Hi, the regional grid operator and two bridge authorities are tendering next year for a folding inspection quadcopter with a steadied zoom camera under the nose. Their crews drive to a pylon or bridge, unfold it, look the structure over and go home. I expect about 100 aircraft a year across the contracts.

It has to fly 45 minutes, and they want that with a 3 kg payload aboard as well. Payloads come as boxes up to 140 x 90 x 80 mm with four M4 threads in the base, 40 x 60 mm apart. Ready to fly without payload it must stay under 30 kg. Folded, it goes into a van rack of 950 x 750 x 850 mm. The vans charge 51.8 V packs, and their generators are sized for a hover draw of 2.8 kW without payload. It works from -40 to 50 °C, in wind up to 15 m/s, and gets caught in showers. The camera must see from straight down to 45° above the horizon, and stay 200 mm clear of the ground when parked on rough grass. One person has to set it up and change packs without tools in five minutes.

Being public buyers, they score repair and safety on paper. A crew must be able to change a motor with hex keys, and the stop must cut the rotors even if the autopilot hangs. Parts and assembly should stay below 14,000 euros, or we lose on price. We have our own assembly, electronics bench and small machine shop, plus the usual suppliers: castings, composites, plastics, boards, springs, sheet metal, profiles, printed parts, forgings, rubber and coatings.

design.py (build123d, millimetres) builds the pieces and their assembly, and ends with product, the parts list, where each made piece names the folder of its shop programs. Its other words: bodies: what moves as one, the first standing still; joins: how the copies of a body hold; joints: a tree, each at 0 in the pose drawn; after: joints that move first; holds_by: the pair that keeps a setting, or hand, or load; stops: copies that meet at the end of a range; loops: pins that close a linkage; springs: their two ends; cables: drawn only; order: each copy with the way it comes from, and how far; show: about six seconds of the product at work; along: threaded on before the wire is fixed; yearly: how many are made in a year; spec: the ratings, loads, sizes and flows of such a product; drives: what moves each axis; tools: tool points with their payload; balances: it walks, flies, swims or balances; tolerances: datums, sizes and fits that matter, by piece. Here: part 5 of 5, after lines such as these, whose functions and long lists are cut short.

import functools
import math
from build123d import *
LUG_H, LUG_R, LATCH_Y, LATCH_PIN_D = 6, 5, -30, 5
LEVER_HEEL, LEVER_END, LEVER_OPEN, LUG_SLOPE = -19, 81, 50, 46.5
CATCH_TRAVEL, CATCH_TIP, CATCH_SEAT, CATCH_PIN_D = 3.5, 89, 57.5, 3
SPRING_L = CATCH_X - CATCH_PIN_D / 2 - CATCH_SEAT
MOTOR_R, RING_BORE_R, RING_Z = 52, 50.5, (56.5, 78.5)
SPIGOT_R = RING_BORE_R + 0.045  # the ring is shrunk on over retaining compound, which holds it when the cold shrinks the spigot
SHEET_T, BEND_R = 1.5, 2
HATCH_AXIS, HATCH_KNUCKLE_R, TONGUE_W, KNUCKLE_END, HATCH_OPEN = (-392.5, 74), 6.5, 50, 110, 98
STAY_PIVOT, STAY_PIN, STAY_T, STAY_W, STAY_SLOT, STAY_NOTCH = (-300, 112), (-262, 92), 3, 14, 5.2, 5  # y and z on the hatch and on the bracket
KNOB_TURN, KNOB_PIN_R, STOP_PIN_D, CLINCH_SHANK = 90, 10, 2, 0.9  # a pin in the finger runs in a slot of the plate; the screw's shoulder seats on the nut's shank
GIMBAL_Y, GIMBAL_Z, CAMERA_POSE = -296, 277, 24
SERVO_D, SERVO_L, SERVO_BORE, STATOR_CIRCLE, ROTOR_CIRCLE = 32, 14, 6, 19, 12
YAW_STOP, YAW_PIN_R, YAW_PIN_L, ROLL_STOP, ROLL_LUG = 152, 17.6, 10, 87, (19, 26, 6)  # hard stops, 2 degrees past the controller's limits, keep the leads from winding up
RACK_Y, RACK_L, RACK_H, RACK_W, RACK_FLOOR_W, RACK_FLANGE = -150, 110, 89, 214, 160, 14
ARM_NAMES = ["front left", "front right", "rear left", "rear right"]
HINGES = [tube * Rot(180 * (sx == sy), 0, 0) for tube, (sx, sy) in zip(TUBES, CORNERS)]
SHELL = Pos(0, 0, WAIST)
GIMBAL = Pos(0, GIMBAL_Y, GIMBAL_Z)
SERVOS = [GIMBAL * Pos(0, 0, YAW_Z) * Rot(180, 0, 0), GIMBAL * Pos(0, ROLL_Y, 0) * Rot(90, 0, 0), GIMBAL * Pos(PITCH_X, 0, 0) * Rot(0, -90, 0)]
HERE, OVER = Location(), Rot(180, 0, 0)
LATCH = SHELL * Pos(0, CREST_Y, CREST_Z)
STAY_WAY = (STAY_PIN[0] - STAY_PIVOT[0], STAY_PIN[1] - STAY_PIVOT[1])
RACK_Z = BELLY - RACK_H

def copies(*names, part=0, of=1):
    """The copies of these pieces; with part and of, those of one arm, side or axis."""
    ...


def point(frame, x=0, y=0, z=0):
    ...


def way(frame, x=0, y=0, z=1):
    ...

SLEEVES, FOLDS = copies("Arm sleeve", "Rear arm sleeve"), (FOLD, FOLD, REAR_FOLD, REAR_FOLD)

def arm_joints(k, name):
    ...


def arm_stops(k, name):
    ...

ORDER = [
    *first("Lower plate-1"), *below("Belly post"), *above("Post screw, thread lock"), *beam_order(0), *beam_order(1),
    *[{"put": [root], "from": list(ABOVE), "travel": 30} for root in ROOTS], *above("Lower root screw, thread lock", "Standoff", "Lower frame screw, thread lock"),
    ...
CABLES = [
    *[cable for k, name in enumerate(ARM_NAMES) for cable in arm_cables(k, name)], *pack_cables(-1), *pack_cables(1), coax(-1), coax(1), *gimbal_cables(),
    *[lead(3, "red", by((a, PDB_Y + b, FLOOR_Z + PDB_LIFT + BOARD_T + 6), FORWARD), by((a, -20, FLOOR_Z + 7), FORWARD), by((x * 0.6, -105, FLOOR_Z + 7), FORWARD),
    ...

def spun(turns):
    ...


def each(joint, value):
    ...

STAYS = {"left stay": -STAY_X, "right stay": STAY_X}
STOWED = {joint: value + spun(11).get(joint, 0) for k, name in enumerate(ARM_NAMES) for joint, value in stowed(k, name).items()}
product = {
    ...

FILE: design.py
    "joints": [
        *[joint for k, name in enumerate(ARM_NAMES) for joint in arm_joints(k, name)],
        {"name": "gimbal yaw", "type": "hinge", "on": "frame", "moves": "yaw arm", "at": point(SERVOS[0], z=SERVO_L / 2), "axis": [0, 0, 1], "range": [-YAW_STOP, YAW_STOP]},
        {"name": "gimbal roll", "type": "hinge", "on": "yaw arm", "moves": "roll yoke", "at": point(SERVOS[1], z=SERVO_L / 2), "axis": [0, 1, 0], "range": [-ROLL_STOP, ROLL_STOP]},
        {"name": "gimbal pitch", "type": "hinge", "on": "roll yoke", "moves": "camera", "at": point(GIMBAL), "axis": [1, 0, 0], "range": [CAMERA_POSE - 90, CAMERA_POSE + 90]},
        {"name": "hatch knob", "type": "hinge", "on": "frame", "moves": "hatch knob", "at": point(LATCH, z=SHEET_T + 3), "axis": [0, 0, 1], "range": [0, KNOB_TURN], "holds_by": ["Knob spring washer-1", "Hatch knob-1"]},
        {"name": "hatch", "type": "hinge", "on": "frame", "moves": "hatch", "at": point(SHELL, 0, *HATCH_AXIS), "axis": [1, 0, 0], "range": [0, HATCH_OPEN], "after": {"hatch knob": KNOB_TURN},
         "holds_by": ["Hatch knob-1", "Strike-1"]},  # the knob holds it shut, and the stays' notches hold it open
        *[{"name": body, "type": "hinge", "on": "hatch", "moves": body, "at": point(SHELL, x, *STAY_PIVOT), "axis": [1, 0, 0]} for body, x in STAYS.items()]],
    "loops": [{"between": [body, "frame"], "type": "slot", "at": point(SHELL, x, *STAY_PIN), "axis": [1, 0, 0], "along": way(HERE, 0, *STAY_WAY)} for body, x in STAYS.items()],
    "stops": [*[stop for k, name in enumerate(ARM_NAMES) for stop in arm_stops(k, name)],
              *[{"joint": joint, "at": at, "between": pair} for joint, ends, pair in (
                  ("gimbal yaw", (-YAW_STOP, YAW_STOP), ["Yaw arm-1", "Yaw stop pin-1"]), ("gimbal roll", (-ROLL_STOP, ROLL_STOP), ["Roll yoke-1", "Yaw arm-1"]),
                  ("hatch knob", (0, KNOB_TURN), ["Knob pin-1", "Latch plate-1"])) for at in ends],
              {"joint": "hatch", "at": 0, "between": ["Hatch-1", "Hatch seal-1"]}, {"joint": "hatch", "at": HATCH_OPEN, "between": ["Hatch-1", "Nose panel-1"]}],
    "springs": [{"copy": f"Catch spring-{k + 1}", "from": [f"{name} catch", point(HINGES[k], CATCH_SEAT, LATCH_Y)], "to": [f"{name} lever", point(HINGES[k], CATCH_SEAT + SPRING_L, LATCH_Y)]}
                for k, name in enumerate(ARM_NAMES)],
    # a rotor lifts 67 N at 2500 rpm and 2.3 N m in hover, and 160 N at 3900 rpm and 5.4 N m
    "drives": [
        *[{"joint": f"{name} rotor", "by": [f"Motor stator-{k + 1}", f"Rotor magnets-{k + 1}"], "rated": 4.5, "peak": 9, "speed": 3900 * 6} for k, name in enumerate(ARM_NAMES)],
        *[{"joint": f"gimbal {axis}", "by": [f"Gimbal motor stator-{n}", f"Gimbal motor rotor-{n}"], "rated": 0.1, "peak": 0.2, "speed": 120} for n, axis in enumerate(("yaw", "roll", "pitch"), 1)]],
    "tools": [{"on": "Payload rack-1", "at": [0, RACK_Y, RACK_Z], "payload_kg": 3}],
    "balances": True,
    "cables": CABLES,
    "order": ORDER,
    "tolerances": {"together": [[plate, root] for plate in ("Lower plate", "Upper plate") for root in ("Left root", "Right root")],
                   "Motor bell": {"features": [{"at": [SPIGOT_R, 0, RING_Z[1] - 1], "size": "h7"}]}, "Rotor ring": {"features": [{"at": [RING_BORE_R, 0, RING_Z[1] - 1], "size": "H7"}]}},
    "show": [
        {"move": {**spun(2), "gimbal pitch": CAMERA_POSE + 15}, "seconds": 1, "steady": True},
        {"move": {**spun(5), "gimbal yaw": -80, "gimbal pitch": CAMERA_POSE + 45, "gimbal roll": 15}, "seconds": 1.2, "steady": True},
        {"move": {**spun(9), "gimbal yaw": 80, "gimbal pitch": CAMERA_POSE + 80, "gimbal roll": -15}, "seconds": 1.6, "steady": True},
        {"move": {**spun(11), "gimbal yaw": 0, "gimbal pitch": CAMERA_POSE, "gimbal roll": 0}, "seconds": 1, "steady": True},
        {"move": {**STOWED, **each("catch", CATCH_TRAVEL), "hatch knob": KNOB_TURN}, "seconds": 0.8},
        {"move": each("lever", LEVER_OPEN), "seconds": 0.4},
        {"move": {**{f"{name} fold": fold for name, fold in zip(ARM_NAMES, FOLDS)}, "hatch": HATCH_OPEN}, "seconds": 1.5}],
    "spec": {"grams": 26000, "volts": 51.8, "watts": 2800, "run_hours": 0.75, "use": "outdoor", "celsius": [-40, 50], "hot": {pack: 40 for pack in copies("Battery pack")}},
}
